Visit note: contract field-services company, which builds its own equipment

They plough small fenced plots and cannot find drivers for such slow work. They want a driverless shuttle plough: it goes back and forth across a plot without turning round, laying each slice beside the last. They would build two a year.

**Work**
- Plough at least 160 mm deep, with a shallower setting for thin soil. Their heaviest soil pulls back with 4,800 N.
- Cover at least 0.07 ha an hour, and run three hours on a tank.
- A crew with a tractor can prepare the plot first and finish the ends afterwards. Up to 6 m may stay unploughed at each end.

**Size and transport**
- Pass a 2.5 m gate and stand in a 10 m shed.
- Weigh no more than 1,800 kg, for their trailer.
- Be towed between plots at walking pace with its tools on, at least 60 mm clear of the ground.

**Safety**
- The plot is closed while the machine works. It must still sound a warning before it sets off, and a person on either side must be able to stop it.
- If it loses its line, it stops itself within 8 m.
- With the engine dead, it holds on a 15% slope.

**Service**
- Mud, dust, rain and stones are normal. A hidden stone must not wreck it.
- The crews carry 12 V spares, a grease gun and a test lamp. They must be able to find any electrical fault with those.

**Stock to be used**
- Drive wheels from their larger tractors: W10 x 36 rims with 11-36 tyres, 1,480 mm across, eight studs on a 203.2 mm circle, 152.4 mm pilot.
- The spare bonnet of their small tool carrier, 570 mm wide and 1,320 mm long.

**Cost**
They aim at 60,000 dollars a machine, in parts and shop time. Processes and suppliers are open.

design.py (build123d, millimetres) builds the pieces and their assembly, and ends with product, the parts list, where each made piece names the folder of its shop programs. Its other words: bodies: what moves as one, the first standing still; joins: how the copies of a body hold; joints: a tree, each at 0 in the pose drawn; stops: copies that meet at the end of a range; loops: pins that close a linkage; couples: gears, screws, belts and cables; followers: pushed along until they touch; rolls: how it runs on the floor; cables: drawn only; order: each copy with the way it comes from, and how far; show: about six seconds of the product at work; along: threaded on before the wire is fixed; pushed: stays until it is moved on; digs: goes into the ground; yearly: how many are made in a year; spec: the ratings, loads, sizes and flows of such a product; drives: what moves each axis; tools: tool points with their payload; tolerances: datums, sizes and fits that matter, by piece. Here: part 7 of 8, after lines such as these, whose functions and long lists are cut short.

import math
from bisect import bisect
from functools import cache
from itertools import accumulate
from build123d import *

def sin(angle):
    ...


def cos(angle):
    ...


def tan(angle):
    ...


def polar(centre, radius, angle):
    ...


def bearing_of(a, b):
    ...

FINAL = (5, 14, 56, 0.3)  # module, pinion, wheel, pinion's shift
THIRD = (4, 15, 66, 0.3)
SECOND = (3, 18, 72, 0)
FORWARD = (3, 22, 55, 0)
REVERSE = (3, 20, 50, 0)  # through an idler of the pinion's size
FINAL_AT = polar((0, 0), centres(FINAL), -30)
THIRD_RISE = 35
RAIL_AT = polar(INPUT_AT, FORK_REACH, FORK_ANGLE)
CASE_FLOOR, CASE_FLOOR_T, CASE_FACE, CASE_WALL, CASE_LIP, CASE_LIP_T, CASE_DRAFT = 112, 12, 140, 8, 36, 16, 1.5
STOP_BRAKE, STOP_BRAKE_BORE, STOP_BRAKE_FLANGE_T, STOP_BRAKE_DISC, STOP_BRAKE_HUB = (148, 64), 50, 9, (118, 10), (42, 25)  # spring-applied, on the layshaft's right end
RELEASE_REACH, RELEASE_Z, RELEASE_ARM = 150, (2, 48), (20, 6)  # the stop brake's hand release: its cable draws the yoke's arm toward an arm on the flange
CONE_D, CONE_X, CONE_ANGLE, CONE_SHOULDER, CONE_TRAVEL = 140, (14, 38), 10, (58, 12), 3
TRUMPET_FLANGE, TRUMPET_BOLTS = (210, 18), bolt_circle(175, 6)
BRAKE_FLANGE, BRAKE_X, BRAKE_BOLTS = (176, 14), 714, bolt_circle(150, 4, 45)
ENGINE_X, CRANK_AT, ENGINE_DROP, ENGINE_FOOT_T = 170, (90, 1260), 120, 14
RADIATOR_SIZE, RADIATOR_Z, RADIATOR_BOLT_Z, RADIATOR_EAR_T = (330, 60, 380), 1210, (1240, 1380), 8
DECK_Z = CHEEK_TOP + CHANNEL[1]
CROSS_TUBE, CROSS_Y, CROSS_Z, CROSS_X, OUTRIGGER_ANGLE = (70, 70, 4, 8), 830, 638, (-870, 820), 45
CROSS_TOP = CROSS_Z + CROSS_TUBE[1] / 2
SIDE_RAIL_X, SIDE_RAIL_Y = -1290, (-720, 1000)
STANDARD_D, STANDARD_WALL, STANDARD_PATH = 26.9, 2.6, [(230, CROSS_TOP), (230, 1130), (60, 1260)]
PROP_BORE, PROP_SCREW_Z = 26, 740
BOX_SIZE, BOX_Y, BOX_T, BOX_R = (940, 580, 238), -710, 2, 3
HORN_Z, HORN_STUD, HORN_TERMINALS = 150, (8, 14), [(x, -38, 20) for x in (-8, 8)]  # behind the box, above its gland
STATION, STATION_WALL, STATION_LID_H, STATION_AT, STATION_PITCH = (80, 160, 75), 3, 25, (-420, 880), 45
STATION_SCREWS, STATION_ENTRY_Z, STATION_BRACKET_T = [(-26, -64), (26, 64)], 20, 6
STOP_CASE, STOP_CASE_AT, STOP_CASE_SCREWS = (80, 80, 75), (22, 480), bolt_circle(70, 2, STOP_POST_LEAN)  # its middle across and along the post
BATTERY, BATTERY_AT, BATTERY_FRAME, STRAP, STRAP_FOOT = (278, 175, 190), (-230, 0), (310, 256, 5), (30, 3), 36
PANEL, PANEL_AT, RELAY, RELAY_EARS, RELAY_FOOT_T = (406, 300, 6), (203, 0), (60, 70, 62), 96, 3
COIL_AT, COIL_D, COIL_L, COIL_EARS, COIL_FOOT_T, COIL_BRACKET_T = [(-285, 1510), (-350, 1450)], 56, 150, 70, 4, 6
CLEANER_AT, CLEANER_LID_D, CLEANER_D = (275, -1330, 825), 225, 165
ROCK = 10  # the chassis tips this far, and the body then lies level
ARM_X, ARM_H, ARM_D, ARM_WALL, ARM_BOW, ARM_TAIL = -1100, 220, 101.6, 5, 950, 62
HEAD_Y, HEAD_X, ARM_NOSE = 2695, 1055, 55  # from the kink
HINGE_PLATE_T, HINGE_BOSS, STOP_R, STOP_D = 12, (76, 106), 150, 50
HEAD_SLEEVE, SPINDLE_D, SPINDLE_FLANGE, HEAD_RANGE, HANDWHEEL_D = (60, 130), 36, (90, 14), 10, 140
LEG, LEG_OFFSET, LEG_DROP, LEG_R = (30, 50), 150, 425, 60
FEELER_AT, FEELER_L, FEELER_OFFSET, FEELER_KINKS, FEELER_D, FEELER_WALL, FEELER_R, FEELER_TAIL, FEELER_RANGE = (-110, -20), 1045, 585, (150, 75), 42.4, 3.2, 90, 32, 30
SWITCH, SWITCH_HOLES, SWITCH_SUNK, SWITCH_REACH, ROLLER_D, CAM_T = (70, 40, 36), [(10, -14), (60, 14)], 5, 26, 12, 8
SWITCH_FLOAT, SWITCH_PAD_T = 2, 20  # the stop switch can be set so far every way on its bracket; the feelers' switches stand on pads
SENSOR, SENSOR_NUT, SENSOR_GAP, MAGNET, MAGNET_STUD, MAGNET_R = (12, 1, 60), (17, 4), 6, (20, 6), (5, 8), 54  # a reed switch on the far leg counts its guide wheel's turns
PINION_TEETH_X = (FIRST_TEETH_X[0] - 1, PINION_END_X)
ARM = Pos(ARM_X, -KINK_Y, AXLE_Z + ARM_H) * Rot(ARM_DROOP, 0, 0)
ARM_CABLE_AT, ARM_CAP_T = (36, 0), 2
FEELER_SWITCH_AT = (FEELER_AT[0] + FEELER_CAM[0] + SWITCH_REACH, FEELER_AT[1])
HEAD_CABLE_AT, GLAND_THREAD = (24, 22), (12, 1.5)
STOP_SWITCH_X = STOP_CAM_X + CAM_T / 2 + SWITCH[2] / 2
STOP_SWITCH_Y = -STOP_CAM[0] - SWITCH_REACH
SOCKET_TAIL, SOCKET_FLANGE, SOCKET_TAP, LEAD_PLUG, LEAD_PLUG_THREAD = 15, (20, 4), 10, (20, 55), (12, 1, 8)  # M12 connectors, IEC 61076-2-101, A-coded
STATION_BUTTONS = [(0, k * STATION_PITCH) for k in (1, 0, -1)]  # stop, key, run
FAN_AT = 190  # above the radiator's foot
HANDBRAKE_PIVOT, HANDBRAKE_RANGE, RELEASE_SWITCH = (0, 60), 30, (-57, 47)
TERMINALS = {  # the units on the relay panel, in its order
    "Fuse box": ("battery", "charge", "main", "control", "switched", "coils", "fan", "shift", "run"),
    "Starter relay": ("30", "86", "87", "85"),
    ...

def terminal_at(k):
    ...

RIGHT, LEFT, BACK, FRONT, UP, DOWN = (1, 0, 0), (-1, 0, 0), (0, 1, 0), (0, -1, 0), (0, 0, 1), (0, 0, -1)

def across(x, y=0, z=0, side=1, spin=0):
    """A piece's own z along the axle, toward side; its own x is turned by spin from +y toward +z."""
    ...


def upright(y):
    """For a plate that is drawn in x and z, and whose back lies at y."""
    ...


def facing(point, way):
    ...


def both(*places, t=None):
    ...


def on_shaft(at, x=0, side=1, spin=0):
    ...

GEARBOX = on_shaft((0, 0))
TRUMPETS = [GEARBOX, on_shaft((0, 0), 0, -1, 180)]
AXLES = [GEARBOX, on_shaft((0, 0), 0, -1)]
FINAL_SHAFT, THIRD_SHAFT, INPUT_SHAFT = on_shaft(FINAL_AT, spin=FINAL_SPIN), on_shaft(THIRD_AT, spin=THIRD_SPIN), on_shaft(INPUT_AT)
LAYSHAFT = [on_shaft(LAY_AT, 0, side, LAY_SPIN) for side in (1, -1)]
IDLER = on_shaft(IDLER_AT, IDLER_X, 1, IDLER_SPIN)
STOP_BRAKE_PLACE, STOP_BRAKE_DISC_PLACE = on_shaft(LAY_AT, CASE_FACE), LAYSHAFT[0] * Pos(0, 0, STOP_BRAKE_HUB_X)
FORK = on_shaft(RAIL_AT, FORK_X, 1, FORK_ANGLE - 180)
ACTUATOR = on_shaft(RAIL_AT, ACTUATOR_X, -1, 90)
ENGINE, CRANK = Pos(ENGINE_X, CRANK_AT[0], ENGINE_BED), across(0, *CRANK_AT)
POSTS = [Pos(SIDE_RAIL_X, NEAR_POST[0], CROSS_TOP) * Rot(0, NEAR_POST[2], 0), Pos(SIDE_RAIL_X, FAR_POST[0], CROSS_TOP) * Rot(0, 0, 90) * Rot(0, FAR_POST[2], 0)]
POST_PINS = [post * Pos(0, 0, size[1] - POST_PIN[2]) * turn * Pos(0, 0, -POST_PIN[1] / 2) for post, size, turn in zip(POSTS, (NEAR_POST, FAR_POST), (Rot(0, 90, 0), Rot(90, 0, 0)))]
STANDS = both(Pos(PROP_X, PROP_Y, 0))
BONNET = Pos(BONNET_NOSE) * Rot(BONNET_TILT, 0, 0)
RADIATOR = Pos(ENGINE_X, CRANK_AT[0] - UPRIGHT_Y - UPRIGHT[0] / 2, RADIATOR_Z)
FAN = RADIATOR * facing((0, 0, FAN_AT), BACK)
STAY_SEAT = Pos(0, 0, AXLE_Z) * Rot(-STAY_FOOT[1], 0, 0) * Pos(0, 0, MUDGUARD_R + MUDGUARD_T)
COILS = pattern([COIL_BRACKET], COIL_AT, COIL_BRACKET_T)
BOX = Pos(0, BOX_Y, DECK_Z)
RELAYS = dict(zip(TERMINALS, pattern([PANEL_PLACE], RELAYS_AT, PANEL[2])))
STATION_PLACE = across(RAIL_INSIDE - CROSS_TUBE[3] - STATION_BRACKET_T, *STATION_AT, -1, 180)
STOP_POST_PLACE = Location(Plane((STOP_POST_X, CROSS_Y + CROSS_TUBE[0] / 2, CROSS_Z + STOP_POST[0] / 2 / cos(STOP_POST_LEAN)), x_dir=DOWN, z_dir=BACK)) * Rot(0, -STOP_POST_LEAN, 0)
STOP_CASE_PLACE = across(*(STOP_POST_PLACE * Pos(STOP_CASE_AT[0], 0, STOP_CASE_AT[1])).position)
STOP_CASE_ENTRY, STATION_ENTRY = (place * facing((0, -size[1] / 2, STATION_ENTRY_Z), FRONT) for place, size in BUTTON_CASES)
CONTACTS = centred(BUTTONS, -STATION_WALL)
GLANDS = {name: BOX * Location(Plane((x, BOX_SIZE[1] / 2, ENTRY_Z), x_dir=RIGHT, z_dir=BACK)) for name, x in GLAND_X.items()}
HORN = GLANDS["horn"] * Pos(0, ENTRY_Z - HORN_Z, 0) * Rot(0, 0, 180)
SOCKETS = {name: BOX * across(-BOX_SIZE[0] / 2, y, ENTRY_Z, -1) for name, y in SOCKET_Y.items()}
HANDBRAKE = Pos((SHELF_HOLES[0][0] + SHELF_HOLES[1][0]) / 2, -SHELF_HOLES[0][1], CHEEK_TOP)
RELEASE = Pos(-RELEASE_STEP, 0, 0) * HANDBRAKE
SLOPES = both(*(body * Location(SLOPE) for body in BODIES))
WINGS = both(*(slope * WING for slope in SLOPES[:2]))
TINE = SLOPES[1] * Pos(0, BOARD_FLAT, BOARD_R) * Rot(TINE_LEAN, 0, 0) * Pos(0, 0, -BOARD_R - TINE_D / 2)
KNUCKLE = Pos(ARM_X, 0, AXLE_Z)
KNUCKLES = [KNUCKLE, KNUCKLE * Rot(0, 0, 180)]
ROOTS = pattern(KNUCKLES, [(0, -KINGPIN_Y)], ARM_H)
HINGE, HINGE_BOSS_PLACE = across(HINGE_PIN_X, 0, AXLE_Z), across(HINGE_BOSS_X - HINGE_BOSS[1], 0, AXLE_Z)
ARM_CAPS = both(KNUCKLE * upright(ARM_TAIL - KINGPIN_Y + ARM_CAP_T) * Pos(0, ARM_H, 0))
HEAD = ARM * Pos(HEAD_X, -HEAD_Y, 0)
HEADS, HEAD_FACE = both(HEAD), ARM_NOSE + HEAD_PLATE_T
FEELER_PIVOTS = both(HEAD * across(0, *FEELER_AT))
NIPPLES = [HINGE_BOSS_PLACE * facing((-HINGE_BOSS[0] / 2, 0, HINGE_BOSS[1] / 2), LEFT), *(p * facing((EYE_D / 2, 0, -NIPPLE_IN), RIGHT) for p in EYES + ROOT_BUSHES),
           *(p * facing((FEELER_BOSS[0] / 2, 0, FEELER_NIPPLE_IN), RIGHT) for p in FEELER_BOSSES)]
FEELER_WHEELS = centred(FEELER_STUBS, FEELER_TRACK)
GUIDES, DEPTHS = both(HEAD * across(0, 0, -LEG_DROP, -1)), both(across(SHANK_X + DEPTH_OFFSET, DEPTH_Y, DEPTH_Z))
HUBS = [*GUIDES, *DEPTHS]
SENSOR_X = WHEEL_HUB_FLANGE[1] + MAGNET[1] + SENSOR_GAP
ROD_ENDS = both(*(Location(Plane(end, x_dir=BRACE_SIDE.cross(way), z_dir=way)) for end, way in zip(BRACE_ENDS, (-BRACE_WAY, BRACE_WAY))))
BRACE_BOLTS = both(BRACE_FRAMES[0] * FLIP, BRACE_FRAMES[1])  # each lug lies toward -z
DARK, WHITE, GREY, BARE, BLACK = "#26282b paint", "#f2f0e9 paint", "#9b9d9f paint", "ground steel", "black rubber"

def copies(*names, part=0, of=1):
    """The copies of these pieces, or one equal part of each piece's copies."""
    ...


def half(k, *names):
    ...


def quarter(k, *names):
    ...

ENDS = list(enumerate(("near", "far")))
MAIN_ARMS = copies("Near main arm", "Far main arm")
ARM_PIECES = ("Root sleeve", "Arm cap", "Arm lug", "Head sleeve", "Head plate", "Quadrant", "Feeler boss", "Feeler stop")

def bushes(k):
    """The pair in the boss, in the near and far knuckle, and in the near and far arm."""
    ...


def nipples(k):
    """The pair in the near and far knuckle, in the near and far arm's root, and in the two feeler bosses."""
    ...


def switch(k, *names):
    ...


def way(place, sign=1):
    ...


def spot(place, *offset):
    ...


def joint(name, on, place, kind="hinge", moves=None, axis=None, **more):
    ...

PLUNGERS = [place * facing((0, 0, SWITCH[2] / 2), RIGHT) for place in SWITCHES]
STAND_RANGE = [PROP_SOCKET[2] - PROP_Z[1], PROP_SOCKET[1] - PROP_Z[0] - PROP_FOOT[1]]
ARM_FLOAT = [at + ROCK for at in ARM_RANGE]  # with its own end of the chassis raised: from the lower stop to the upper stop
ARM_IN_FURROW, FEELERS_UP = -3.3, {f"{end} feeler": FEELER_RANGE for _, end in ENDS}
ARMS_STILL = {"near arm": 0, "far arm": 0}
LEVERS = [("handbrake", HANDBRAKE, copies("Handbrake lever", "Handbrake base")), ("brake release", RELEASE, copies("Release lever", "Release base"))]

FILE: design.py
JOINTS = [
    joint("rock", "hinge pin", HINGE_BOSS_PLACE * Pos(0, 0, HINGE_BOSS[1] / 2), moves="chassis", range=[-ROCK, ROCK], holds_by="load", after=ARMS_STILL),
    joint("axle", "chassis", GEARBOX),
    joint("final shaft", "chassis", FINAL_SHAFT),
    joint("third shaft", "chassis", THIRD_SHAFT),
    joint("layshaft", "chassis", LAYSHAFT[0]),
    joint("idler", "chassis", IDLER),
    joint("input shaft", "chassis", INPUT_SHAFT),
    joint("reverse pinion", "chassis", INPUT_SHAFT * Pos(0, 0, PINION_TEETH_X[0])),
    joint("forward pinion", "chassis", INPUT_SHAFT * Pos(0, 0, -PINION_TEETH_X[0])),
    joint("cone", "input shaft", INPUT_SHAFT, "slide", range=[0, 2 * CONE_TRAVEL]),
    joint("shift", "chassis", on_shaft(RAIL_AT), "slide", "shifter", range=[0, 2 * CONE_TRAVEL]),
    joint("crank", "chassis", CRANK),
    joint("fan", "chassis", FAN),
    *(joint(name, "chassis", place * across(0, *HANDBRAKE_PIVOT), range=[0, HANDBRAKE_RANGE], holds_by=pair) for name, place, pair in LEVERS),
    joint("stop plunger", "near knuckle", PLUNGERS[2], "slide", range=[0, 6]),
]
for k, end in ENDS:
    JOINTS += [
        joint(f"{end} stand", "chassis", STANDS[k] * Pos(0, 0, PROP_SCREW_Z), "slide", range=STAND_RANGE, holds_by=half(k, "Stand screw", "Parking stand")),
        joint(f"{end} depth wheel", "chassis", DEPTHS[k], axis=RIGHT),
        joint(f"{end} arm", "hinge pin", KNUCKLES[k] * across(0, side=-1), moves=f"{end} knuckle", range=ARM_FLOAT, after={"rock": (-ROCK, ROCK)[k], f"{ENDS[1 - k][1]} arm": ARM_IN_FURROW, **FEELERS_UP}),
        joint(f"{end} swing", f"{end} knuckle", ROOTS[k], moves=f"{end} arm"),
        joint(f"{end} brace", f"{end} arm", ROD_ENDS[2 * k], "ball"),
        # The leg is set before work, and clamped by its bolt in the quadrant and by the handwheel.
        joint(f"{end} head", f"{end} arm", HEADS[k], moves=f"{end} leg", range=[-HEAD_RANGE, HEAD_RANGE], holds_by=half(k, "Guide leg", "Quadrant")),
        joint(f"{end} guide wheel", f"{end} leg", GUIDES[k], axis=RIGHT),
        joint(f"{end} feeler", f"{end} arm", FEELER_PIVOTS[k], axis=(RIGHT if k else LEFT), range=[-FEELER_RANGE, FEELER_RANGE]),
        joint(f"{end} feeler wheel", f"{end} feeler", FEELER_WHEELS[k], axis=RIGHT),
        joint(f"{end} plunger", f"{end} arm", PLUNGERS[k], "slide", range=[0, 6]),
    ]
JOINTS.sort(key=lambda j: j["name"] == "stop plunger")
STOPS = [{"joint": name, "at": at, "between": pair} for name, _, pair in LEVERS for at in (0, HANDBRAKE_RANGE)]
for k, end in ENDS:
    STOPS += [{"joint": f"{end} arm", "at": at, "between": [("Knuckle lug-1", "Knuckle lug-4")[k], "Stop bar-1"]} for at in ARM_FLOAT]
    STOPS += [{"joint": f"{end} head", "at": at, "between": half(k, "Guide leg", "Head plate")} for at in (-HEAD_RANGE, HEAD_RANGE)]
    STOPS += [{"joint": f"{end} feeler", "at": at, "between": [*half(k, "Feeler arm"), pin]} for at, pin in zip((FEELER_RANGE, -FEELER_RANGE), half(k, "Feeler stop"))]
    STOPS += [{"joint": f"{end} stand", "at": at, "between": half(k, name, "Stand socket")} for at, name in zip(STAND_RANGE, ("Stand washer", "Stand foot"))]


def gears(follows, drive, ratio, *between):
    return {"follows": follows, "drive": drive, "ratio": -ratio, "between": [f"{name}-1" for name in between]}


COUPLES = [
    gears("final shaft", "axle", FINAL[2] / FINAL[1], "Final shaft", "Final gear"),
    gears("third shaft", "final shaft", THIRD[2] / THIRD[1], "Third shaft", "Third gear"),
    gears("layshaft", "third shaft", SECOND[2] / SECOND[1], "Layshaft", "Second gear"),
    gears("forward pinion", "layshaft", FORWARD[2] / FORWARD[1], "Forward pinion", "Forward gear"),
    gears("idler", "layshaft", REVERSE[2] / REVERSE[1], "Idler", "Reverse gear"),
    gears("reverse pinion", "idler", 1, "Reverse pinion", "Idler"),
    # A cone clutch, drawn in forward. Shifted 6 mm, the other cone drives the reverse pinion instead, and the engine keeps its sense of turning
    {"follows": "input shaft", "drive": "forward pinion", "ratio": 1, "friction": True, "between": ["Clutch cone-1", "Forward pinion-1"]},
    {"follows": "crank", "drive": "input shaft", "between": ["Centrifugal clutch-1", "Pulley-1"], "belt": "Belt-1"},
]


# ================================================================ welds and press fits
def joined(kind, *pairs):
    """In each pair, every copy of the second is joined to its own share of the first; a name stands for all its copies."""
    lists = [[copies(side) if isinstance(side, str) else side for side in pair] for pair in pairs]
    return [[copy, few[k * len(few) // len(many)], kind] for many, few in lists for k, copy in enumerate(many)]


UPRIGHT_COPIES, LANDSIDE_COPIES = copies("Front upright", "Rear upright"), copies("Near landside", "Far landside")
JOINS = [
    # MIG fillets throughout; the thin covers are stitched.
    *joined("weld", *((name, [cheek]) for name in ("Channel", "Cross tube", "Shelf", "Nose bow") for cheek in copies("Cheek")),
            (copies("Splice plate")[::2], "Cross tube"), ("Stop post", ["Cross tube-2"]), ("Scraper stalk", "Cross tube"), ("Scraper tab", "Scraper"), ("Tow jaw", "Nose bow"), ("Tow jaw", "Shelf"), ("Tow jaw", "Tow pin"), ("Frame lug", "Shelf"),
            ("Stand bracket", copies("Channel")[::3]), ("Stand socket", "Stand bracket"), ("Stand foot", "Parking stand"), (UPRIGHT_COPIES, copies("Channel")[1:3]), ("Sill pad", UPRIGHT_COPIES),
            (UPRIGHT_COPIES[::2], "Left bearer"), (UPRIGHT_COPIES[1::2], "Right bearer"), ("Actuator lug", ["Cheek-1"]), ("Actuator lug", "Right bearer"), ("Coil bracket", ["Rear upright-1"]), ("Mudguard stud", UPRIGHT_COPIES[1::2]),
            (copies("Splice plate")[1::2], "Outrigger"), (copies("Outrigger", "Near post", "Far post", "Hoop", "Cable standard", "Hinge plate", "Station bracket"), "Side rail"), ("Post sleeve", "Near post"), ("Post pin", copies("Post sleeve", "Far post")),
            (copies("Hoop", "Mast strut"), "Mast"), ("Hinge plate", "Hinge boss"), ("Hinge plate", "Stop bar"),
            (["Stack flange-1", "Silencer end-1", "Stay lug-1"], "Stack"), ("Stack stay", "Stay lug"), ("Silencer end", "Silencer"), ("Tail pipe", ["Silencer end-2"]), ("Stack stay", "Stay pad"),
            (copies("Tank end", "Tank saddle", "Filler neck"), "Tank shell"), (copies("Bonnet", "Grille"), "Sill"), (copies("Upper trim", "Lower trim"), "Grille"), ("Nose rib", "Bonnet"), ("Nose bar", "Nose rib"),
            ("Right mudguard", "Right mudguard side"), ("Left mudguard", "Left mudguard side"), ("Mudguard skirt", copies("Right mudguard", "Left mudguard")), ("Lid batten", "Box lid"), ("Box corner", "Control box"),
            ("Plough beam", ["Cheek-1"]), ("Plough beam", "Shelf"), ("Beam handle", "Plough leg"), ("Strut", "Strut flange"), ("Strut", "Shank"), ("Frog", "Frog side"), ("Frog web", "Frog side"), ("Frog web", "Frog"), ("Tine", copies("Near track board", "Far track board")),
            ("Knuckle eye", "Knuckle lug"), ("Knuckle lug", "Knuckle deck"), ("Kingpin", "Knuckle deck"), ("Switch bracket", ["Knuckle deck-1"]), ("Stop cam", ["Knuckle eye-4"]),
            *((name, MAIN_ARMS) for name in ARM_PIECES[:5]), ("Quadrant", "Head plate"), ("Feeler boss", "Head plate"), ("Feeler stop", "Head plate"), ("Guide leg", "Spindle"), ("Sensor bracket", ["Guide leg-2"]), ("Feeler shaft", "Feeler arm"), ("Feeler stub", "Feeler arm"),
            ("Feeler cap", "Feeler arm"), ("Standard cap", "Cable standard")),
    *joined("solder", ("Fuel tap", "Tank shell")),
    *joined("press", ("Case dowel", "Right case"), ("Trumpet dowel", copies("Right case", "Left case")), ("Frame dowel", "Trumpet"), ("Axle bearing cup", "Trumpet"), ("Axle bearing cone", "Half shaft"), ("Axle seal", "Trumpet"), (copies("Final bearing cone", "Tail bearing cone"), "Final shaft"),
            ("Shaft bearing cone", copies("Third shaft", "Layshaft")), ("Input bearing inner ring", "Input shaft"),
            ("Input seal", "Left case"), (copies("Rail seal", "Layshaft seal", "Idler pin"), "Right case"), ("Idler bearing", "Idler"), ("Pinion bearing", copies("Reverse pinion", "Forward pinion")), ("Fork pin", "Shift fork"),
            ("Clutch cone", "Shift bearing inner ring"),
            (bushes(0), "Hinge boss"), (bushes(1) + bushes(2), "Knuckle eye"), (bushes(3) + bushes(4), "Root sleeve"), ("Feeler bush", "Feeler boss"), ("Tommy bar", "Brace"),
            ("Hub bearing cup", "Wheel hub"), ("Hub seal", "Wheel hub"), ("Hub cap", "Wheel hub")),
    *joined("snap", ("Arm grommet", "Arm cap")),
    *joined("glue", (copies("Lid seal", "Lid pad"), "Box lid")),
]


# ================================================================ order of assembly
# The case's joint, the trumpets' flanges and the screws through the case's wall get liquid sealant; screws in tapped holes get thread lock.
def put(direction, travel, *lots):
    """One step for each lot: a piece's name for all its copies, "@" and a group's name, or a list of copies."""
    return [{"put": lot if isinstance(lot, list) else [lot] if lot[0] == "@" else copies(lot), "from": list(direction), "travel": travel} for lot in lots]


def put_by(path, lot):
    """A step that turns a corner; each move is counted from the place."""
    return [{"put": lot, "path": [list(move) for move in path]}]


def group(name, first, *moves):
    return [{"group": name, "steps": [{"put": first if isinstance(first, list) else copies(first)}, *(step for move in moves for step in move)]}]


def opposite(direction):
    return [-v for v in direction]


def trumpet_steps(k):
    """Builds a trumpet with its half-shaft, bearings, nut, shim and seal."""
    out, inward, own = (RIGHT, LEFT)[k], (LEFT, RIGHT)[k], lambda *names: [half(k, name) for name in names]
    bearing = lambda i: quarter(2 * k + i, "Axle bearing cup", "Axle bearing cone")
    return (group(f"half shaft {k + 1}", half(k, "Half shaft"), put(inward, 750, bearing(1)))
            + group(f"trumpet {k + 1}", half(k, "Trumpet"), put(out, 760, f"@half shaft {k + 1}"), put(inward, 180, bearing(0), *own("Axle nut", "Gear bearing shim")), put(out, 100, *own("Axle seal"))))

def trumpet_bolt_steps(k):
    """Each bolt comes in sideways between the flanges."""
    return [{"put": [bolt], "path": [[a - b for a, b in zip(spot(TRUMPETS[k], f * x, f * y, 45), spot(TRUMPETS[k]))] for f in (0, 1)]} for bolt, (x, y) in zip(half(k, "Trumpet bolt"), TRUMPET_BOLTS)]


def shaft_bearings(k):
    """On the final shaft, third shaft, layshaft and input shaft. Each is pressed on by its inner ring; its cup then slides into the case."""
    return [copies(*(("Final bearing cup", "Final bearing cone"), ("Tail bearing cup", "Tail bearing cone"))[k]), quarter(k, "Shaft bearing cup", "Shaft bearing cone"), quarter(2 + k, "Shaft bearing cup", "Shaft bearing cone"),
            half(k, "Input bearing outer ring", "Input bearing inner ring")]


def key_way(shaft):
    return [round(v, 6) for v in Plane(shaft).x_dir]


def transmission_steps():
    final, third, lay, reverser = zip(shaft_bearings(0), shaft_bearings(1))
    return [
        *trumpet_steps(0), *trumpet_steps(1),
        *group("third shaft", "Third shaft", put(LEFT, 180, "Second gear", "Shaft spacer", third[1]), put(RIGHT, 40, third[0])),
        *group("final gear", "Final gear", *(put(out, 40, half(k, "Gear bearing cup", "Gear bearing cone")) for k, out in enumerate((RIGHT, LEFT)))),
        *group("meshed shafts", "Final shaft", put(RIGHT, 80, "Third gear", final[0]), put(LEFT, 40, final[1]), put((0, cos(THIRD_RISE), sin(THIRD_RISE)), 260, "@third shaft"),
               put((0, *polar((0, 0), 1, bearing_of(FINAL_AT, (0, 0)))), 260, "@final gear")),
        *group("layshaft", "Layshaft", put(key_way(LAYSHAFT[0]), 30, "Layshaft key"), put(RIGHT, 130, "Reverse gear", lay[0])),
        *group("idler", "Idler", put(LEFT, 25, ["Idler bearing-1"]), put(RIGHT, 25, ["Idler bearing-2"]), put(LEFT, 80, "Idler pin")),
        *group("reverse pinion", "Reverse pinion", put(RIGHT, 70, *([bearing] for bearing in half(0, "Pinion bearing")))),
        *group("forward pinion", "Forward pinion", put(LEFT, 70, *([bearing] for bearing in half(1, "Pinion bearing")))),
        *group("fork", "Shift rail", put(LEFT, 160, "Shift fork"), put(way(FORK * facing((0, 0, 0), BACK)), 45, "Fork pin"),
               put(RIGHT, 220, copies("Shift bearing inner ring", "Shift bearing outer ring"), "Fork cover", "Fork screw", ["Clutch cone-2"]), put(LEFT, 130, ["Clutch cone-1"])),
        *group("reverser", "Input shaft", put(RIGHT, 260, "@fork", "@reverse pinion", ["Thrust washer-1"], reverser[0]), put(LEFT, 190, "@forward pinion", ["Thrust washer-2"], reverser[1])),
        *group("left half", "Left case", put(RIGHT, 160, "Final bearing shim", "Shaft bearing shim", "Input bearing shim"), put(LEFT, 160, half(1, "Trumpet dowel"), "@trumpet 2"), trumpet_bolt_steps(1), put(LEFT, 50, "Plug ring", "Oil plug", "Breather plug")),
        {"put": copies("Right case")},
        *put(RIGHT, 160, half(0, "Trumpet dowel"), "@trumpet 1"), *trumpet_bolt_steps(0),
        *put(LEFT, 320, "Case dowel", "@layshaft", "@meshed shafts"),
        *put(LEFT, 340, "@idler", "@reverser", "Forward gear", lay[1], "@left half"),
        *put(LEFT, 70, "Case screw", "Input seal"), *put(RIGHT, 70, "Rail seal", "Layshaft seal"),
        *put(key_way(LAYSHAFT[0]), 20, "Stop brake key"), *put(RIGHT, 90, copies("Stop brake", "Stop brake disc"), "Stop brake screw", "Layshaft washer", "Layshaft bolt"),
        *put(key_way(INPUT_SHAFT), 20, "Pulley key"), *put(LEFT, 55, "Pulley", ["Pulley washer-1"], ["Pulley bolt-1"]),
        *(step for k, out in enumerate((RIGHT, LEFT)) for step in (
            *put(out, 150, *(half(k, name) for name in ("Brake plate", "Brake bolt", "Drive hub", "Axle cap", "Axle cap bolt", "Brake drum"))),
            *put(out, 300, half(k, "Drive wheel") + copies(("Right tyre", "Left tyre")[k]), half(k, "Drive wheel bolt")))),
    ]


def frame_steps():
    ends = [(k, (FRONT, BACK)[k]) for k, _ in ENDS]
    return [
        *(step for k, _ in ends for step in group(f"stand {k + 1}", half(k, "Parking stand"), put(DOWN, 20, half(k, "Stand foot")))),
        *(step for k, _ in ends for step in group(f"stand screw {k + 1}", half(k, "Stand screw"), put(LEFT, 20, half(k, "Stand lock nut")))),
        *(step for k, _ in ends for step in group(f"scraper {k + 1}", half(k, "Scraper"), put(DOWN, 20, half(k, "Scraper tab")))),
        *group("frame", ["Cheek-1"], put(LEFT, 1300, "Cross tube"), put(LEFT, 600, ["Cheek-2"]), put(UP, 80, "Shelf", "Channel", "Scraper stalk", "@scraper 1", "@scraper 2", "Frame lug", "Front upright", "Rear upright", "Sill pad"),
               put(LEFT, 30, copies("Splice plate")[::2]), put(LEFT, 60, "Right bearer"), put(RIGHT, 60, "Left bearer", "Actuator lug", "Mudguard stud"), put(FRONT, 40, "Coil bracket"), put(BACK, 40, "Stop post"),
               *(put(out, 200, *(half(k, name) for name in ("Nose bow", "Plough beam", "Tow jaw", "Stand bracket", "Stand socket"))) for k, out in ends), put(LEFT, 120, "Tow pin"),
               *(put(out, 40, half(k, "Scraper bolt")) + put(opposite(out), 20, half(k, "Scraper nut")) for k, out in ends),
               put(DOWN, 680, "@stand 1", "@stand 2"), put(UP, 30, "Stand washer", "Stand knob"), put(RIGHT, 30, "@stand screw 1", "@stand screw 2")),
        *put(UP, 1050, "@frame"), *put(UP, 200, "Frame shim"), *(step for k, x in enumerate((150, -150)) for name in ("Frame bolt", "Frame dowel") for step in put_by([(x, 0, 0), (x, 0, 900)], half(k, name))),
    ]


def engine_steps():
    return [
        *put(RIGHT, 45, "Shift coupling"),
        {"put": copies("Shift actuator", "Shift actuator rod"), "path": [[0, 0, 30], [-28, 0, 30], [-28, -120, 30]], "aside": {"Shift coupling-1": [-26, 0, 0]}},
        *put(FRONT, 60, "Coupling bolt", "Actuator bolt"), *put(BACK, 20, "Coupling nut", "Actuator nut"),
        *put(UP, 500, copies("Engine", "Crankshaft")), *put(UP, 40, "Engine bolt"), *put(DOWN, 20, "Engine nut"),
        *put(key_way(CRANK), 20, "Crank key"), *put(LEFT, 135, "Centrifugal clutch", ["Pulley washer-2"], ["Pulley bolt-2"]),
        {"put": copies("Belt"), "in_place": "wound"},  # an endless belt, laid on while the pulley's cheek is off
        *put(LEFT, 50, *([shim] for shim in copies("Pulley shim")), "Pulley cheek", "Pulley cheek bolt"),
        *put(LEFT, 30, "Guard stud"), *put(RIGHT, 20, half(0, "Guard bolt")), *put(LEFT, 60, "Belt guard", half(1, "Guard bolt")),
        *put(FRONT, 200, copies("Radiator", "Fan"), "Radiator bolt"), *put(BACK, 20, "Radiator nut"),
        *group("tank", "Tank shell", put(RIGHT, 20, ["Tank end-1"]), put(LEFT, 20, ["Tank end-2"]), put(DOWN, 80, "Tank saddle", "Fuel tap"), put(UP, 30, copies("Filler neck", "Filler cap"))),
        *put(BACK, 100, "@tank"), *put(RIGHT, 60, half(0, "Saddle bolt")), *put(LEFT, 20, half(0, "Saddle nut")), *put(LEFT, 60, half(1, "Saddle bolt")), *put(RIGHT, 20, half(1, "Saddle nut")),
        *put(FRONT, 60, "Ignition coil"), *put(FRONT, 11, "Coil bolt"),
    ]


def box_steps():
    return [
        *group("lid", "Box lid", put(UP, 20, "Lid batten"), put(DOWN, 40, "Lid seal", "Lid pad")),
        *group("box", "Control box", put(UP, 260, "Box corner", "Relay panel", *RELAYS, "Relay screw"), put(DOWN, 20, "Panel bolt"),
               put(BACK, 20, copies("Cable gland")[:-2], "Horn"), put(FRONT, 20, copies("Gland nut")[:-2], "Horn nut"), put(LEFT, 30, "Switch socket", "Station socket"), put(RIGHT, 30, "Switch socket nut", "Station socket nut")),
        *put(UP, 700, "@box", "Box bolt"), *put(DOWN, 20, "Box nut"), *put(UP, 300, "Battery frame", "Battery", "Battery strap", "Strap bolt"), *put(DOWN, 20, "Strap nut"),
        *put(UP, 500, "@lid"), *put(RIGHT, 20, half(0, "Lid screw")), *put(LEFT, 20, half(1, "Lid screw"), "Switch plug", "Station plug"),
    ]


def cover_steps():
    nose = way(BONNET * upright(0))
    return [
        *put(UP, 200, copies("Air cleaner", "Air cleaner lid"), copies("Handbrake base", "Handbrake lever"), copies("Release base", "Release lever")), *put(UP, 30, "Shelf bolt", "Release bolt"),
        *group("bonnet", "Sill", put(way(BONNET), 60, "Bonnet"), put(way(BONNET, -1), 60, "Grille"), put(nose, 60, "Upper trim", "Lower trim", "Nose rib"), put(RIGHT, 60, "Nose bar")),
        *put_by([(0, 0, 300), (1200, 0, 300)], ["@bonnet"]), *(step for bolt, x in zip(copies("Sill bolt"), (-500, 500, 900, 500)) for step in put_by([(0, 1, -20), (x, 1, -20)], [bolt])),
        *(step for k, (side, x) in enumerate((("Right", 45), ("Left", -45)))
          for step in group(f"{side} mudguard", f"{side} mudguard side", put(UP, 50, f"{side} mudguard"), put(DOWN, 40, half(k, "Mudguard skirt"))) + put_by([(x, 0, 0), (x, 0, 900)], [f"@{side} mudguard"])),
        *put(UP, 30, "Mudguard bolt"), *put(DOWN, 20, "Mudguard nut"), *put(RIGHT, 30, "Mudguard stud bolt"),
        *group("stack", "Stack", put(RIGHT, 20, "Stack flange"), put(UP, 250, ["Silencer end-1"], "Silencer", ["Silencer end-2"], "Tail pipe"), put(LEFT, 60, "Stay lug", "Stack stay"), put(DOWN, 20, "Stay pad")),
        *(step for lot, x in ((copies("Stack gasket"), -150), (["@stack"], -150), (copies("Stack bolt"), -160)) for step in put_by([(x, 0, 0), (x, 0, 1000)], lot)),
        *put(way(STAY_SEAT), 30, "Stay bolt"), *put(way(STAY_SEAT, -1), 50, "Stay nut"),
    ]


def wheel_steps(k, stub):
    """Builds one of the four hubs on its stub axle."""
    out, bearing = way(HUBS[k]), lambda i: copies("Hub bearing cup", "Hub bearing cone", part=2 * k + i, of=8)
    return (group(f"hub {k + 1}", quarter(k, "Wheel hub"), put(opposite(out), 40, bearing(0), quarter(k, "Hub seal"), *["Wheel magnet"] * (k == 1)), put(out, 40, bearing(1)))
            + group(f"wheel {k + 1}", stub, put(out, 140, f"@hub {k + 1}", quarter(k, "Hub washer"), quarter(k, "Hub nut"), quarter(k, "Hub cap"), quarter(k, "Small wheel", "Small tyre"), quarter(k, "Small wheel bolt"))))


def body_steps(n):
    """Bolts one of the four bodies, its landside and its stay to the leg."""
    own = lambda *names: [quarter(n, name) for name in names]
    return [*put(DOWN, 200, f"@body {n + 1}"), *put(RIGHT, 70, [LANDSIDE_COPIES[n]], *own("Landside screw")), *put(LEFT, 30, *own("Landside nut")), *put((FRONT, BACK)[n // 2], 150, *own("Board stay")),
            *put(RIGHT, 50, *own("Leg bolt")), *put(LEFT, 20, *own("Leg nut")), *put(way(WINGS[n]), 40, *own("Board stay screw")), *put(way(WINGS[n], -1), 20, *own("Board stay nut"))]


def plough_steps(k):
    own, boards = lambda *names: [half(k, name) for name in names], [copies("Near mouldboard", "Near track board"), copies("Far mouldboard", "Far track board")][k]
    steps_ = group(f"track board {k + 1}", boards[1:], put(way(both(TINE)[k], -1), 40, half(k, "Tine")))
    for i, board in enumerate((boards[:1], f"@track board {k + 1}")):
        n = 2 * k + i
        steps_ += group(f"body {n + 1}", quarter(n, "Frog side"), put(way(SLOPES[n]), 40, quarter(n, "Frog")), put(DOWN, 60, quarter(n, "Frog web")),
                        put(way(SLOPES[n]), 60, [copies("Near share", "Far share")[n]], quarter(n, "Share screw"), board, quarter(n, "Board screw")))
    return steps_ + [
        *wheel_steps(2 + k, half(k, "Depth stub")),
        *group(f"plough {k + 1}", half(k, "Plough leg"), put(RIGHT, 150, *own("Beam handle")), body_steps(2 * k)),
        *group(f"track plough {k + 1}", half(k, "Shank"), put(RIGHT, 40, *own("Strut", "Strut flange")), body_steps(2 * k + 1)),
        *put((FRONT, BACK)[k], 300, f"@plough {k + 1}", f"@track plough {k + 1}"),
        *put(RIGHT, 75, half(k, "Beam bolt"), quarter(2 * k, "Shear bolt")), *put(LEFT, 40, quarter(2 * k, "Beam nut"), quarter(2 * k, "Shear nut")),
        *put(LEFT, 60, half(k, "Strut bolt"), quarter(2 * k + 1, "Shear bolt")), *put(RIGHT, 40, quarter(2 * k + 1, "Beam nut"), quarter(2 * k + 1, "Shear nut")),
        *put(RIGHT, 66, f"@wheel {3 + k}"), *put(LEFT, 50, quarter(2 + k, "Stub washer"), quarter(2 + k, "Stub nut")),
    ]


def hinge_steps():
    knuckles = []
    for k, _ in ENDS:
        outer = (LEFT, RIGHT)[k]
        knuckles += group(f"knuckle {k + 1}", half(k, "Knuckle deck"), put(DOWN, 200, half(k, "Kingpin"), half(k, "Knuckle lug")),
                          put(outer, 50, quarter(2 * k, "Knuckle eye")), put(opposite(outer), 50, quarter(2 * k + 1, "Knuckle eye")), put(RIGHT, 30, "Stop cam") if k else put(DOWN, 40, "Switch bracket"),
                          put(outer, 50, bushes(1 + k)[:1]), put(opposite(outer), 50, bushes(1 + k)[1:]), put(DOWN, 20, nipples(k)))
    return knuckles + [
        *group("stop switch", switch(2, "Limit switch", "Switch plunger"), put(LEFT, 50, "Stop switch screw")),
        *group("near post", "Near post", put(way(POSTS[0]), 170, "Post sleeve"), put(way(POST_PINS[0], -1), 120, ["Post pin-1"]), put(FRONT, 70, "Sleeve bolt"), put(BACK, 20, "Sleeve nut")),
        *group("outrigger", "Side rail", put(UP, 60, "@near post"), put(RIGHT, 60, "Hoop", "Outrigger", copies("Splice plate")[1::2], ["Hinge plate-2"]), put(UP, 60, "Far post", "Cable standard", "Standard cap", "Station bracket"),
               put(LEFT, 220, ["Hinge plate-1"], "Hinge boss", "Stop bar", "Mast", "Mast strut", ["Post pin-2"]),
               put(LEFT, 50, bushes(0)[:1]), put(RIGHT, 50, bushes(0)[1:]), put(FRONT, 20, ["Grease nipple-1"]), put(RIGHT, 320, "@knuckle 1"), put(DOWN, 300, "@knuckle 2"),
               put(LEFT, 400, "Hinge pin"), put(RIGHT, 40, "Keeper", "Keeper bolt"), put_by([(-15, 0, 0), (-15, 0, -200)], ["@stop switch"]),
               put(RIGHT, 12, "Stop switch washer", "Stop switch nut")),
        *put(LEFT, 100, "@outrigger"), *(step for k, y in enumerate((-150, 150)) for name, x in (("Splice bolt", 50), ("Splice nut", -24)) for step in put_by([(x, 0, 0), (x, y, 0)], half(k, name))),
        *group("station lid", "Station lid", put(LEFT, 30, ["Stop button-2"], "Key switch", "Run switch"), put(RIGHT, 40, ["Stop button contacts-2"], "Key switch contacts", "Run switch contacts")),
        *put(LEFT, 80, "Control station", half(1, "Station screw")), *put(DOWN, 20, copies("Cable gland")[-1:]), *put(UP, 20, copies("Gland nut")[-1:]), *put(LEFT, 60, "@station lid", half(1, "Station lid screw")),
        *group("stop case lid", "Stop case lid", put(RIGHT, 30, ["Stop button-1"]), put(LEFT, 40, ["Stop button contacts-1"])),
        *put(RIGHT, 80, "Stop case", half(0, "Station screw")), *put(DOWN, 20, copies("Cable gland")[-2:-1]), *put(UP, 20, copies("Gland nut")[-2:-1]), *put(RIGHT, 60, "@stop case lid", half(0, "Station lid screw")),
    ]


def arm_steps(k):
    own, up, ahead = lambda *names: [half(k, name) for name in names], way(HEADS[k]), way(ARM_CAPS[k])
    brace, side = way(ROD_ENDS[2 * k + 1]), lambda i, sign=1: way(BRACE_BOLTS[2 * k + i], sign)
    spacers, eye = half(k, "Brace spacer"), lambda i: quarter(2 * k + i, "Rod end", "Rod end ball")
    sensor = [*put(LEFT, 60, "Sensor bracket", "Wheel sensor", ["Sensor nut-1"]), *put(RIGHT, 25, ["Sensor nut-2"])] if k else []
    return [
        *group(f"arm {k + 1}", [MAIN_ARMS[k]], put(UP, 140, *own("Root sleeve")), put(up, 140, *own("Head sleeve")), put(RIGHT, 100, *own("Arm lug", "Head plate", "Quadrant", "Feeler boss", "Feeler stop", "Head gland")), put(opposite(ahead), 20, *own("Arm cap", "Arm grommet")),
               put(UP, 50, bushes(3 + k)[:1]), put(DOWN, 50, bushes(3 + k)[1:]), put(LEFT, 30, half(k, "Feeler bush")[:1]), put(RIGHT, 30, half(k, "Feeler bush")[1:]),
               put(LEFT, 30, nipples(2 + k)), put(way(NIPPLES[k - 2]), 20, [nipples(4)[k]])),
        *put(UP, 200, f"@arm {k + 1}", *own("Kingpin washer", "Kingpin nut")),
        *(step for i in (0, 1) for step in group(f"rod end {2 * k + i + 1}", eye(i), put(way(ROD_ENDS[2 * k + i], -1), 40, quarter(2 * k + i, "Brace lock nut")))),
        *group(f"brace {k + 1}", half(k, "Brace"), put(key_way(ROD_ENDS[2 * k + 1]), 80, *own("Tommy bar")), put(opposite(brace), 30, f"@rod end {2 * k + 1}"), put(brace, 30, f"@rod end {2 * k + 2}")),
        *put(UP, 80, f"@brace {k + 1}", spacers),
        *(step for i in (0, 1) for step in put(side(i), 90, quarter(2 * k + i, "Brace bolt")) + put(side(i, -1), 45, quarter(2 * k + i, "Brace nut"))),
        *wheel_steps(k, half(k, "Guide stub")),
        *group(f"leg {k + 1}", half(k, "Guide leg"), put(up, 20, *own("Spindle")), sensor, put(LEFT, 70, f"@wheel {k + 1}"), put(RIGHT, 50, quarter(k, "Stub washer"), quarter(k, "Stub nut"))),
        *put(opposite(up), 180, f"@leg {k + 1}"), *put(up, 45, *own("Handwheel")), *put(opposite(up), 70, *own("Quadrant bolt")), *put(up, 30, *own("Quadrant washer", "Quadrant nut")),
        *group(f"feeler {k + 1}", half(k, "Feeler arm"), put(RIGHT, 60, *own("Feeler cap", "Feeler shaft", "Feeler stub")), put(RIGHT, 130, half(k, "Feeler bearings", "Feeler wheel", "Feeler tyre"), *own("Feeler washer", "Feeler nut"))),
        *put(LEFT, 112, f"@feeler {k + 1}"), *put(RIGHT, 70, *own("Feeler cam", "Cam carrier", "Cam washer", "Cam nut", "Cam screw washer", "Cam screw", "Switch pad"), switch(k, "Limit switch", "Switch plunger"), half(k, "Switch screw")),
    ]


# ================================================================ cables and hoses
def cable(d, finish, *marks):
    """Runs straight from point to point and bends at each; a body's name among the points carries those that follow."""
    points, body = [], "chassis"
    for mark in marks:
        if isinstance(mark, str):
            body = mark
        else:
            points.append((body, Vector(mark)))
    through = []
    for k, (body, p) in enumerate(points):
        legs = [p - points[k - 1][1]] * (k > 0) + [q - p for _, q in points[k + 1:k + 2]]
        back = min(5 * d * tan(legs[0].get_angle(legs[-1]) / 2), *(0.48 * leg.length for leg in legs))
        for sign, leg in list(zip((-1, 1), legs))[:1 + (back > 1)]:
            through.append([body, [round(v, 1) for v in p + leg.normalized() * (sign * back)], [round(v, 3) for v in leg.normalized()]])
    return {"d": d, "finish": finish, "through": through}


def on(place, *points):
    return [spot(place, *p) for p in points]


def terminal(unit, name, *rises):
    """A screw terminal on the panel, and points above it."""
    return on(RELAYS[unit], *((*terminal_at(TERMINALS[unit].index(name)), RELAY[2] + 7 + z) for z in (0, *rises)))


def earth(unit, side=-1):
    """One of the unit's own two screws in the panel."""
    return on(RELAYS[unit], (0, side * RELAY_EARS / 2, RELAY_FOOT_T + 5))


def wall(name):
    """Two points, straight out through a gland of the box."""
    return on(GLANDS[name], (0, 0, -55), (0, 0, 70))


def sheath(name):
    """A lead of two cores is stripped at its gland's inner end."""
    return on(GLANDS[name], (0, 0, -8), (0, 0, 70))


def core(name, side):
    return on(GLANDS[name], *((3 * side, 0, z) for z in (-8, -45)))


def pin(name, number):
    """From a pin of a socket along the battery's front."""
    return on(SOCKETS[name], *((*polar((0, 0), 5, 45 * number), z) for z in (-SOCKET_TAIL, -400 - 4 * number)))


def panel_wires(*wires):
    """Each is (d, one end, the other), and crosses the panel at a height of its own."""
    heights = (DECK_Z + 105 + 120 * k / len(wires) for k in range(len(wires)))
    return [cable(d, BLACK, *start, (*start[-1][:2], z), (*end[-1][:2], z), *end[::-1]) for (d, start, end), z in zip(wires, heights)]


def station_wire(*ends):
    """Each end is (button, terminal); a wire with one end is a core of the station's lead."""
    back, low = STATION[2] - STATION_WALL - 45, STATION_ENTRY_Z - 5
    legs = [[(8 * k - 12, STATION_BUTTONS[button][1], z) for z in (back, low)] for button, k in ends]
    legs.append([(2 * ends[0][1] - 3, 8 - STATION[1] / 2, STATION_ENTRY_Z + 2 * (ends[0][0] - 1))])
    return cable(1.5, BLACK, *on(STATION_PLACE, *legs[0], *legs[1][::-1]))


def stop_case_wire(side):
    return cable(1.5, BLACK, *on(CONTACTS[0], (8 * side, 0, -45), (8 * side, 0, -57)), spot(STOP_CASE_PLACE, 2 * side, 8 - STOP_CASE[1] / 2, STATION_ENTRY_Z))


def post(side):
    """The battery's plus or minus post."""
    return spot(BOX, BATTERY_AT[0] + side * 110, BATTERY_AT[1] + 55, BOX_T + BATTERY[2] + 9)


def lane(name):
    """The four leads to the outrigger lie side by side."""
    return 8 * list(SOCKETS).index(name) - 12


def to_side_rail(name):
    """From the plug on the box along the cross tube, over the splice and along the outrigger."""
    side, z = lane(name), CROSS_TOP + 8
    return [*on(SOCKETS[name], (0, 0, SOCKET_FLANGE[1] + LEAD_PLUG[1] - LEAD_PLUG_THREAD[2]), (0, 0, 90)), (-580, -CROSS_Y + side, z), (-810, -CROSS_Y + side, z), (-850, -CROSS_Y + side, z + 50), (-915, -CROSS_Y + side, z + 50),
            (-935 + side, -735, z + 20), (-960, -692, CROSS_Z + side), (-1220, -432, CROSS_Z + side), (-1232, -350 + side, z + 18)]


def to_standard(name):
    """On along the side rail, and up the standard."""
    side = lane(name)
    return [*to_side_rail(name), (SIDE_RAIL_X - 65, -350 + side, CROSS_TOP + 26), (SIDE_RAIL_X - 62, -280, CROSS_Z + side), (SIDE_RAIL_X - 62, STANDARD_PATH[0][0] + side, CROSS_Z + side),
            (SIDE_RAIL_X - 20, STANDARD_PATH[0][0] + side, CROSS_TOP + 110), (SIDE_RAIL_X - 20, STANDARD_PATH[1][0] + side, STANDARD_PATH[1][1] - 10), (SIDE_RAIL_X - 20, STANDARD_PATH[2][0] - 30 + side, STANDARD_PATH[2][1] + 40 + side)]


SWITCH_ENTRY = [(HEAD_FACE + SWITCH_PAD_T + SWITCH[2] / 2, y, FEELER_AT[1]) for y in (100, FEELER_SWITCH_AT[0] + SWITCH[0] + 14)]


def feeler_cable(k, end):
    """Hangs in a loop from the standard, and runs inside the main arm to its switch. A draw wire, laid past both sleeves before the arm's ends are welded shut, pulls it in."""
    flip = lambda points: [(x, y * (1 - 2 * k), z) for x, y, z in points]
    bow = [(*polar((ARM_BOW, ARM_BOW - HEAD_Y), ARM_BOW - 30, angle), 0) for angle in range(180, 270, 10)]
    inside = on(KNUCKLE, (ARM_CABLE_AT[0], -130, ARM_H + 30), (ARM_CABLE_AT[0], -190, ARM_H), (ARM_CABLE_AT[0], -255, ARM_H), (39.5, -285, ARM_H), (39.5, -340, ARM_H)) + on(ARM, (30, -60, 0), *bow)
    head = on(HEAD, (-70, 38, 0), (5, 38, 6), (42, *HEAD_CABLE_AT), (125, *HEAD_CABLE_AT), (125, 100, 22), *SWITCH_ENTRY)
    return cable(6, BLACK, *to_standard(end), (SIDE_RAIL_X + 110, -30 + 60 * k, 1290), f"{end} arm", *flip(inside + head))


def sensor_cable():
    """Up the far leg, and in a loop into the feeler's switch, where it joins the other two cores of that lead."""
    flip, z = lambda points: [(x, -y, z) for x, y, z in on(HEAD, *points)], MAGNET_R - LEG_DROP
    return cable(4, BLACK, "far leg", *flip([(SENSOR_X + SENSOR[2], 0, z), (115, 0, z), (135, 29, z + 25), (160, 29, z + 70), (160, 29, -190)]), "far arm", *flip([(150, 110, -90), *((x + 5, y, z) for x, y, z in SWITCH_ENTRY)]))


def spark_lead(k):
    x, z = COIL_AT[k]
    return cable(7, BLACK, *on(COILS[k], (0, COIL_L / 2, 50), (0, COIL_L / 2 + 45, 50), (0, COIL_L / 2 + 45, 110 + 12 * k)), (-215, 420 - 12 * k, 1452), (60, 420 - 12 * k, 1452), (104 + 132 * k, 250, 1620),
                 *on(ENGINE, (132 * k - 66, 60, 485), (132 * k - 66, 6, 485)))


def brake_cable(k):
    side = 1 - 2 * k
    return cable(7, BLACK, *on(HANDBRAKE, (0, -10, 22), (0, -55, 24), (4 * side, -95, 75)), (242 + 4 * side, 760, 875), (side * 400, 700, 860), (side * 420, 650, 760), (side * 520, 330, 760),
                 *on(AXLES[k], (240, 80, BRAKE_X - 26), (118, 80, BRAKE_X - 26)))


def breaker_lead(k):
    return cable(3, BLACK, *on(COILS[k], (-10, -COIL_L / 2, 50), (-10, -COIL_L / 2 - 30, 50)), (-200, 460 - 6 * k, 1320), (300, 460 - 6 * k, 1300), *on(ENGINE, (230 + 8 * k, 170, ENGINE_DROP), (230 + 8 * k, 98, ENGINE_DROP)))


# One rail: 12 V from the 70 Ah battery, whose gas leaves the box by a hose. The dynamo-starter charges it with up to 25 A through the regulator and a 30 A fuse; the load in work is 18 A.
# Panel, gear case and engine have their own earth leads. Dynamo-starter, 120 A: starter relay, 25 mm2.
# Control, 1.4 A: 2 A fuse, the stop button on its post, the trip wire past both track legs, the release lever's switch, the station's stop button, the key and the drop relay's contact, in series. They feed the ignition relay's coil and every other coil but the dynamo relay's.
# Fallen guide wheel: the stop switch's NC contact holds the drop relay, which lets go 1.5 s after it opens, so a clod or a swell passes. Held at start, the key bridges that contact, to drive the machine out.
# Towing: the release lever lifts the stop brake by a cable, with no current, and stays on its ratchet. Its switch then keeps the engine dead.
# Ignition relay, on a 30 A fuse: coils 6 A (10 A fuse), fan 7 A (10 A), shift actuator 5 A (7.5 A), stop brake 3.3 A with throttle solenoid 1 A, or else horn 4 A (7.5 A). Any stop so kills the engine and applies the brake.
# Brake and solenoid get their current through the dynamo relay, whose coil hangs on D+: an engine that dies by itself applies the brake too.
# Setting off: the run switch springs back. Turned toward an end, it sets the latching relay that way and pulls in the run relay, which then holds itself. After any stop that relay is out:
# the engine idles with its centrifugal clutch open and the brake on. The starter works only through that relay's NC contact.
# Reversing: each feeler switch sets the latching relay away from its own end. That throws the reversing relay, and the actuator runs until its cut-off trips with the other cone home.
# The delay relay opens throttle and brake 3 s after setting off and after each change-over, so the cones shift at idle. Until then its NC contact sounds the horn.
# Stalled or bogged: the stall relay runs while the throttle is open, and the far guide wheel's reed switch restarts it at each turn, every 2 s. After 6 s without a turn it drops the run relay.
# Lost furrow: the run relay holds itself only through the stop switch's NO contact (both guide wheels in their furrows), or during those 3 s. Failing that, it drops out in 6 s, or 6 m:
# that stops a machine which has left its furrow, or has overrun the cross furrow with a broken feeler lead.
# Leads: station 8 cores; stop switch, and far feeler with reed switch, 4 each; near feeler, stop button, release switch, horn, actuator, fan, solenoid, stop brake and dynamo (D+, DF) 2 each; trip wire 1.
# The drum brakes are for parking, worked by cable; there is no encoder.
# Cable clips and hose clamps are left out
FUSES, STARTER, REGULATOR, LATCH, REVERSER, DYNAMO, IGNITION, DELAY, RUNNING, DROP, STALL = TERMINALS
STOP, KEY, SELECTOR = range(3)
CABLES = [
    cable(9, "red rubber", post(1), (-40, -655, 1056), (60, -627, 1040), *terminal(STARTER, "30", 80)[::-1]),
    cable(9, "red rubber", *terminal(STARTER, "87", 70), (210, -540, 985), *wall("starter"), (260, -290, 920), (420, -200, 1020), (400, -90, 1260), spot(ENGINE, 230, -98, ENGINE_DROP)),
    cable(9, BLACK, post(-1), (-340, -560, 1056), (-300, -530, 900), *wall("earth"), (-230, -200, 860), spot(TRUMPETS[1], *TRUMPET_BOLTS[1], CASE_FACE + TRUMPET_FLANGE[1] + 8)),
    cable(5, BLACK, post(-1), (-300, -693, 1064), (50, -693, 1064), *earth(FUSES)),
    cable(9, BLACK, *on(TRUMPETS[0], *((*TRUMPET_BOLTS[2], CASE_FACE + TRUMPET_FLANGE[1] + out) for out in (8, 80))), (270, -90, 1000), *on(ENGINE, (100, -180, ENGINE_DROP), (100, -108, ENGINE_DROP))),
    *panel_wires(
        *((2, terminal(unit, name), earth(unit)) for unit, name in ((STARTER, "85"), (REGULATOR, "31"), (LATCH, "31"), (REVERSER, "85"), (DYNAMO, "85"), (IGNITION, "85"), (DELAY, "A2"), (RUNNING, "A2"), (DROP, "A2"), (STALL, "A2"))),
        # supply and charging
        (5, terminal(STARTER, "30"), terminal(FUSES, "battery")), (4, terminal(REGULATOR, "B+"), terminal(FUSES, "charge")), (4, terminal(REGULATOR, "D+"), core("dynamo", -1)), (3, terminal(REGULATOR, "DF"), core("dynamo", 1)),
        (4, terminal(FUSES, "main"), terminal(IGNITION, "30")), (4, terminal(IGNITION, "87"), terminal(FUSES, "switched")),
        # loads
        (3, terminal(FUSES, "fan"), core("fan", -1)), (3, earth(FUSES, 1), core("fan", 1)),
        (3, terminal(FUSES, "shift"), terminal(REVERSER, "+")), (3, terminal(REVERSER, "-"), earth(REVERSER, 1)), (3, terminal(REVERSER, "M1"), core("actuator", -1)), (3, terminal(REVERSER, "M2"), core("actuator", 1)),
        (3, terminal(FUSES, "run"), terminal(RUNNING, "35")), (3, terminal(RUNNING, "38"), terminal(DELAY, "15")), (3, terminal(DELAY, "16"), core("horn", -1)), (3, earth(FUSES, 1), core("horn", 1)),
        (2, terminal(REGULATOR, "D+"), terminal(DYNAMO, "86")), (3, terminal(DELAY, "18"), terminal(DYNAMO, "30")),
        *(wire for load in ("solenoid", "brake") for wire in ((3, terminal(DYNAMO, "87"), core(load, -1)), (3, earth(STARTER, 1), core(load, 1)))),
        # setting off, and the hold
        (2, terminal(IGNITION, "86"), terminal(STALL, "15")), (2, terminal(STALL, "16"), terminal(RUNNING, "A1")),
        (2, terminal(RUNNING, "A1"), terminal(RUNNING, "15")), (2, terminal(RUNNING, "15"), pin("station", 3)), (2, pin("station", 6), terminal(RUNNING, "B1")),
        (2, terminal(RUNNING, "18"), terminal(DELAY, "A1")), (2, terminal(RUNNING, "18"), terminal(DELAY, "25")), (2, terminal(DELAY, "26"), terminal(RUNNING, "B1")),
        (2, terminal(DELAY, "25"), pin("stop", 3)), (2, pin("stop", 4), terminal(DELAY, "26")),
        # the stop chain, and the starter's coil
        (2, terminal(FUSES, "control"), core("button", 1)), (2, core("button", -1), core("legs", 0)), (2, core("return", 0), core("release", 1)), (2, core("release", -1), pin("station", 1)), (2, pin("station", 2), terminal(DROP, "A1")),
        (2, terminal(DROP, "A1"), terminal(DROP, "15")), (2, terminal(DROP, "15"), pin("stop", 1)), (2, pin("stop", 2), terminal(DROP, "B1")), (2, pin("station", 8), terminal(DROP, "B1")), (2, terminal(DROP, "18"), terminal(IGNITION, "86")),
        (2, pin("station", 7), terminal(RUNNING, "25")), (2, terminal(RUNNING, "26"), terminal(STARTER, "86")),
        # the guide wheel's turns
        (2, terminal(DELAY, "18"), terminal(STALL, "A1")), (2, terminal(STALL, "15"), pin("far", 1)), (2, pin("far", 2), terminal(STALL, "B1")),
        # direction
        (2, terminal(RUNNING, "15"), terminal(LATCH, "11")), (2, terminal(LATCH, "14"), terminal(REVERSER, "86")), (2, terminal(LATCH, "14"), terminal(DELAY, "B1")),
        *(wire for k, end in ENDS for wire in ((2, terminal(LATCH, "11"), pin(end, 3)), (2, pin(end, 4), terminal(LATCH, ENDS[1 - k][1])), (2, pin("station", 4 + k), terminal(LATCH, end))))),
    station_wire((STOP, 0)), station_wire((STOP, 3), (KEY, 3)), *(station_wire((KEY, k)) for k in range(3)),  # core 1, the link to the key, and cores 2, 7 and 8 from its run and start contacts
    *(station_wire((SELECTOR, k)) for k in range(4)),  # cores 3 to 6: feed, near, far, set off
    cable(6.5, BLACK, *to_side_rail("station"), (SIDE_RAIL_X - 5, -362, CROSS_TOP + 26), *on(STATION_ENTRY, (0, 0, 85), (0, 0, -8))),
    cable(6, BLACK, *to_standard("stop"), (SIDE_RAIL_X + 90, 0, 1270), "near knuckle",
          *on(KNUCKLE * Pos(STOP_SWITCH_X - SWITCH[2] / 2, 0, 0), (0, -130, 330), (0, -150, 70), (0, -245, 65), (0, -245, 0), (0, STOP_SWITCH_Y - SWITCH[0] - 14, 0))),
    *(feeler_cable(k, end) for k, end in ENDS), sensor_cable(),
    *(stop_case_wire(side) for side in (-1, 1)),
    # The trip wire is clipped to the left cheek and to each strut flange, which sinks and parts it when the track leg's shear bolts go
    cable(5, BLACK, *sheath("legs"), (-220, -330, 815), (-330, -330, 815), (-330, -345, 725), (-330, -835, 725), (-330, -858, 780), (-327, -925, 700), (-332, -850, 690), (-332, -200, 690), (-332, -110, 835),
          (-332, 110, 835), (-332, 200, 690), (-332, 850, 690), (-327, 925, 700), (-330, 858, 780), (-330, 835, 725), (-330, 230, 725), (-332, 120, 850), (-332, -290, 850), (-185, -300, 850), *sheath("return")[::-1]),
    cable(6, BLACK, *sheath("button"), (316, -300, 880), (316, -190, 615), (316, 720, 615), (316, 780, CROSS_TOP + 10), (340, 850, CROSS_TOP + 5), (700, 850, CROSS_TOP + 5),
          *on(STOP_POST_PLACE, (-5, 25, 60), (-5, 25, 330), (-5, -20, 350)), *on(STOP_CASE_ENTRY, (0, 0, 75), (0, 0, -8))),
    cable(6, BLACK, *sheath("release"), (-290, -300, 880), (-294, 0, 862), (-290, 650, 860), (60, 900, 860), *on(RELEASE, (0, -110, RELEASE_SWITCH[1] + 15), (0, *RELEASE_SWITCH))),
    *(cable(3, BLACK, *on(GLANDS["horn"], *((x / 3, 0, out) for out in (-8, 45))), *on(HORN, (-x, y - 25, z + 15), (-x, y, z))) for x, y, z in HORN_TERMINALS),
    cable(9, BLACK, *sheath("dynamo"), (300, -290, 935), (436, -210, 1030), (418, -95, 1290), spot(ENGINE, 245, -93, ENGINE_DROP + 30)),
    cable(7, BLACK, *sheath("solenoid"), (110, -250, 940), *on(ENGINE, (45, -250, -20), (45, -130, 150), (45, -130, 205))),
    cable(7, BLACK, *sheath("actuator"), (200, -230, 880), *on(ACTUATOR, (-38, -120, 30), (-38, -22, 30))),

    cable(7, BLACK, *sheath("brake"), *on(STOP_BRAKE_PLACE, (-200, 0, 45), (-STOP_BRAKE[0] / 2, 0, 45))),
    cable(7, BLACK, *sheath("fan"), (60, -250, 960), *on(RADIATOR, (-110, 95, 40), (-110, 95, FAN_AT), (-45, 95, FAN_AT))),
    cable(5, BLACK, *terminal(FUSES, "coils", 100), (0, -540, 1020), (-250, -530, 900), *wall("coils"), (-335, -280, 900), (-340, 440, 900), (-350, 480, 1300), spot(COILS[1], 0, -COIL_L / 2, 50)),
    cable(4, BLACK, *on(COILS[1], (10, -COIL_L / 2, 50), (10, -COIL_L / 2 - 25, 50)), (-285, 480, 1350), spot(COILS[0], 0, -COIL_L / 2, 50)),
    *(lead(k) for lead in (spark_lead, breaker_lead) for k in (0, 1)),
    *(brake_cable(k) for k in (0, 1)),
    cable(7, BLACK, *on(RELEASE, (0, -10, 22), (0, -70, 22), (20, -95, 75)), (170, 760, 895), (285, 560, 895), *on(STOP_BRAKE_PLACE, (RELEASE_REACH, 0, 145), (RELEASE_REACH, 0, RELEASE_Z[1] + RELEASE_ARM[1]))),  # brake release
    cable(7, BLACK, *on(BOX * Pos(*BATTERY_AT, BOX_T), *((-BATTERY[0] / 2 - x, 0, BATTERY[2] - 12) for x in (0, 45))), (-400, -560, 930), *wall("vent"), (-380, -310, 880), (-380, -305, 780)),  # battery gas
    cable(38, BLACK, *on(RADIATOR, (-90, 40, RADIATOR_SIZE[2] - 22), (-90, 120, RADIATOR_SIZE[2] - 22)), *on(ENGINE, (-90, -200, 412), (-90, -120, 412))),  # water, out
    cable(38, BLACK, *on(RADIATOR, (135, 40, 22), (135, 160, 22)), *on(ENGINE, (90, -240, 330), (90, -120, 330))),  # water, in
    cable(44, BLACK, *on(Pos(CLEANER_AT), (-30, 120, -95), (-30, 1100, -95)), *on(ENGINE, (0, -300, 250), (0, -150, 250))),  # air
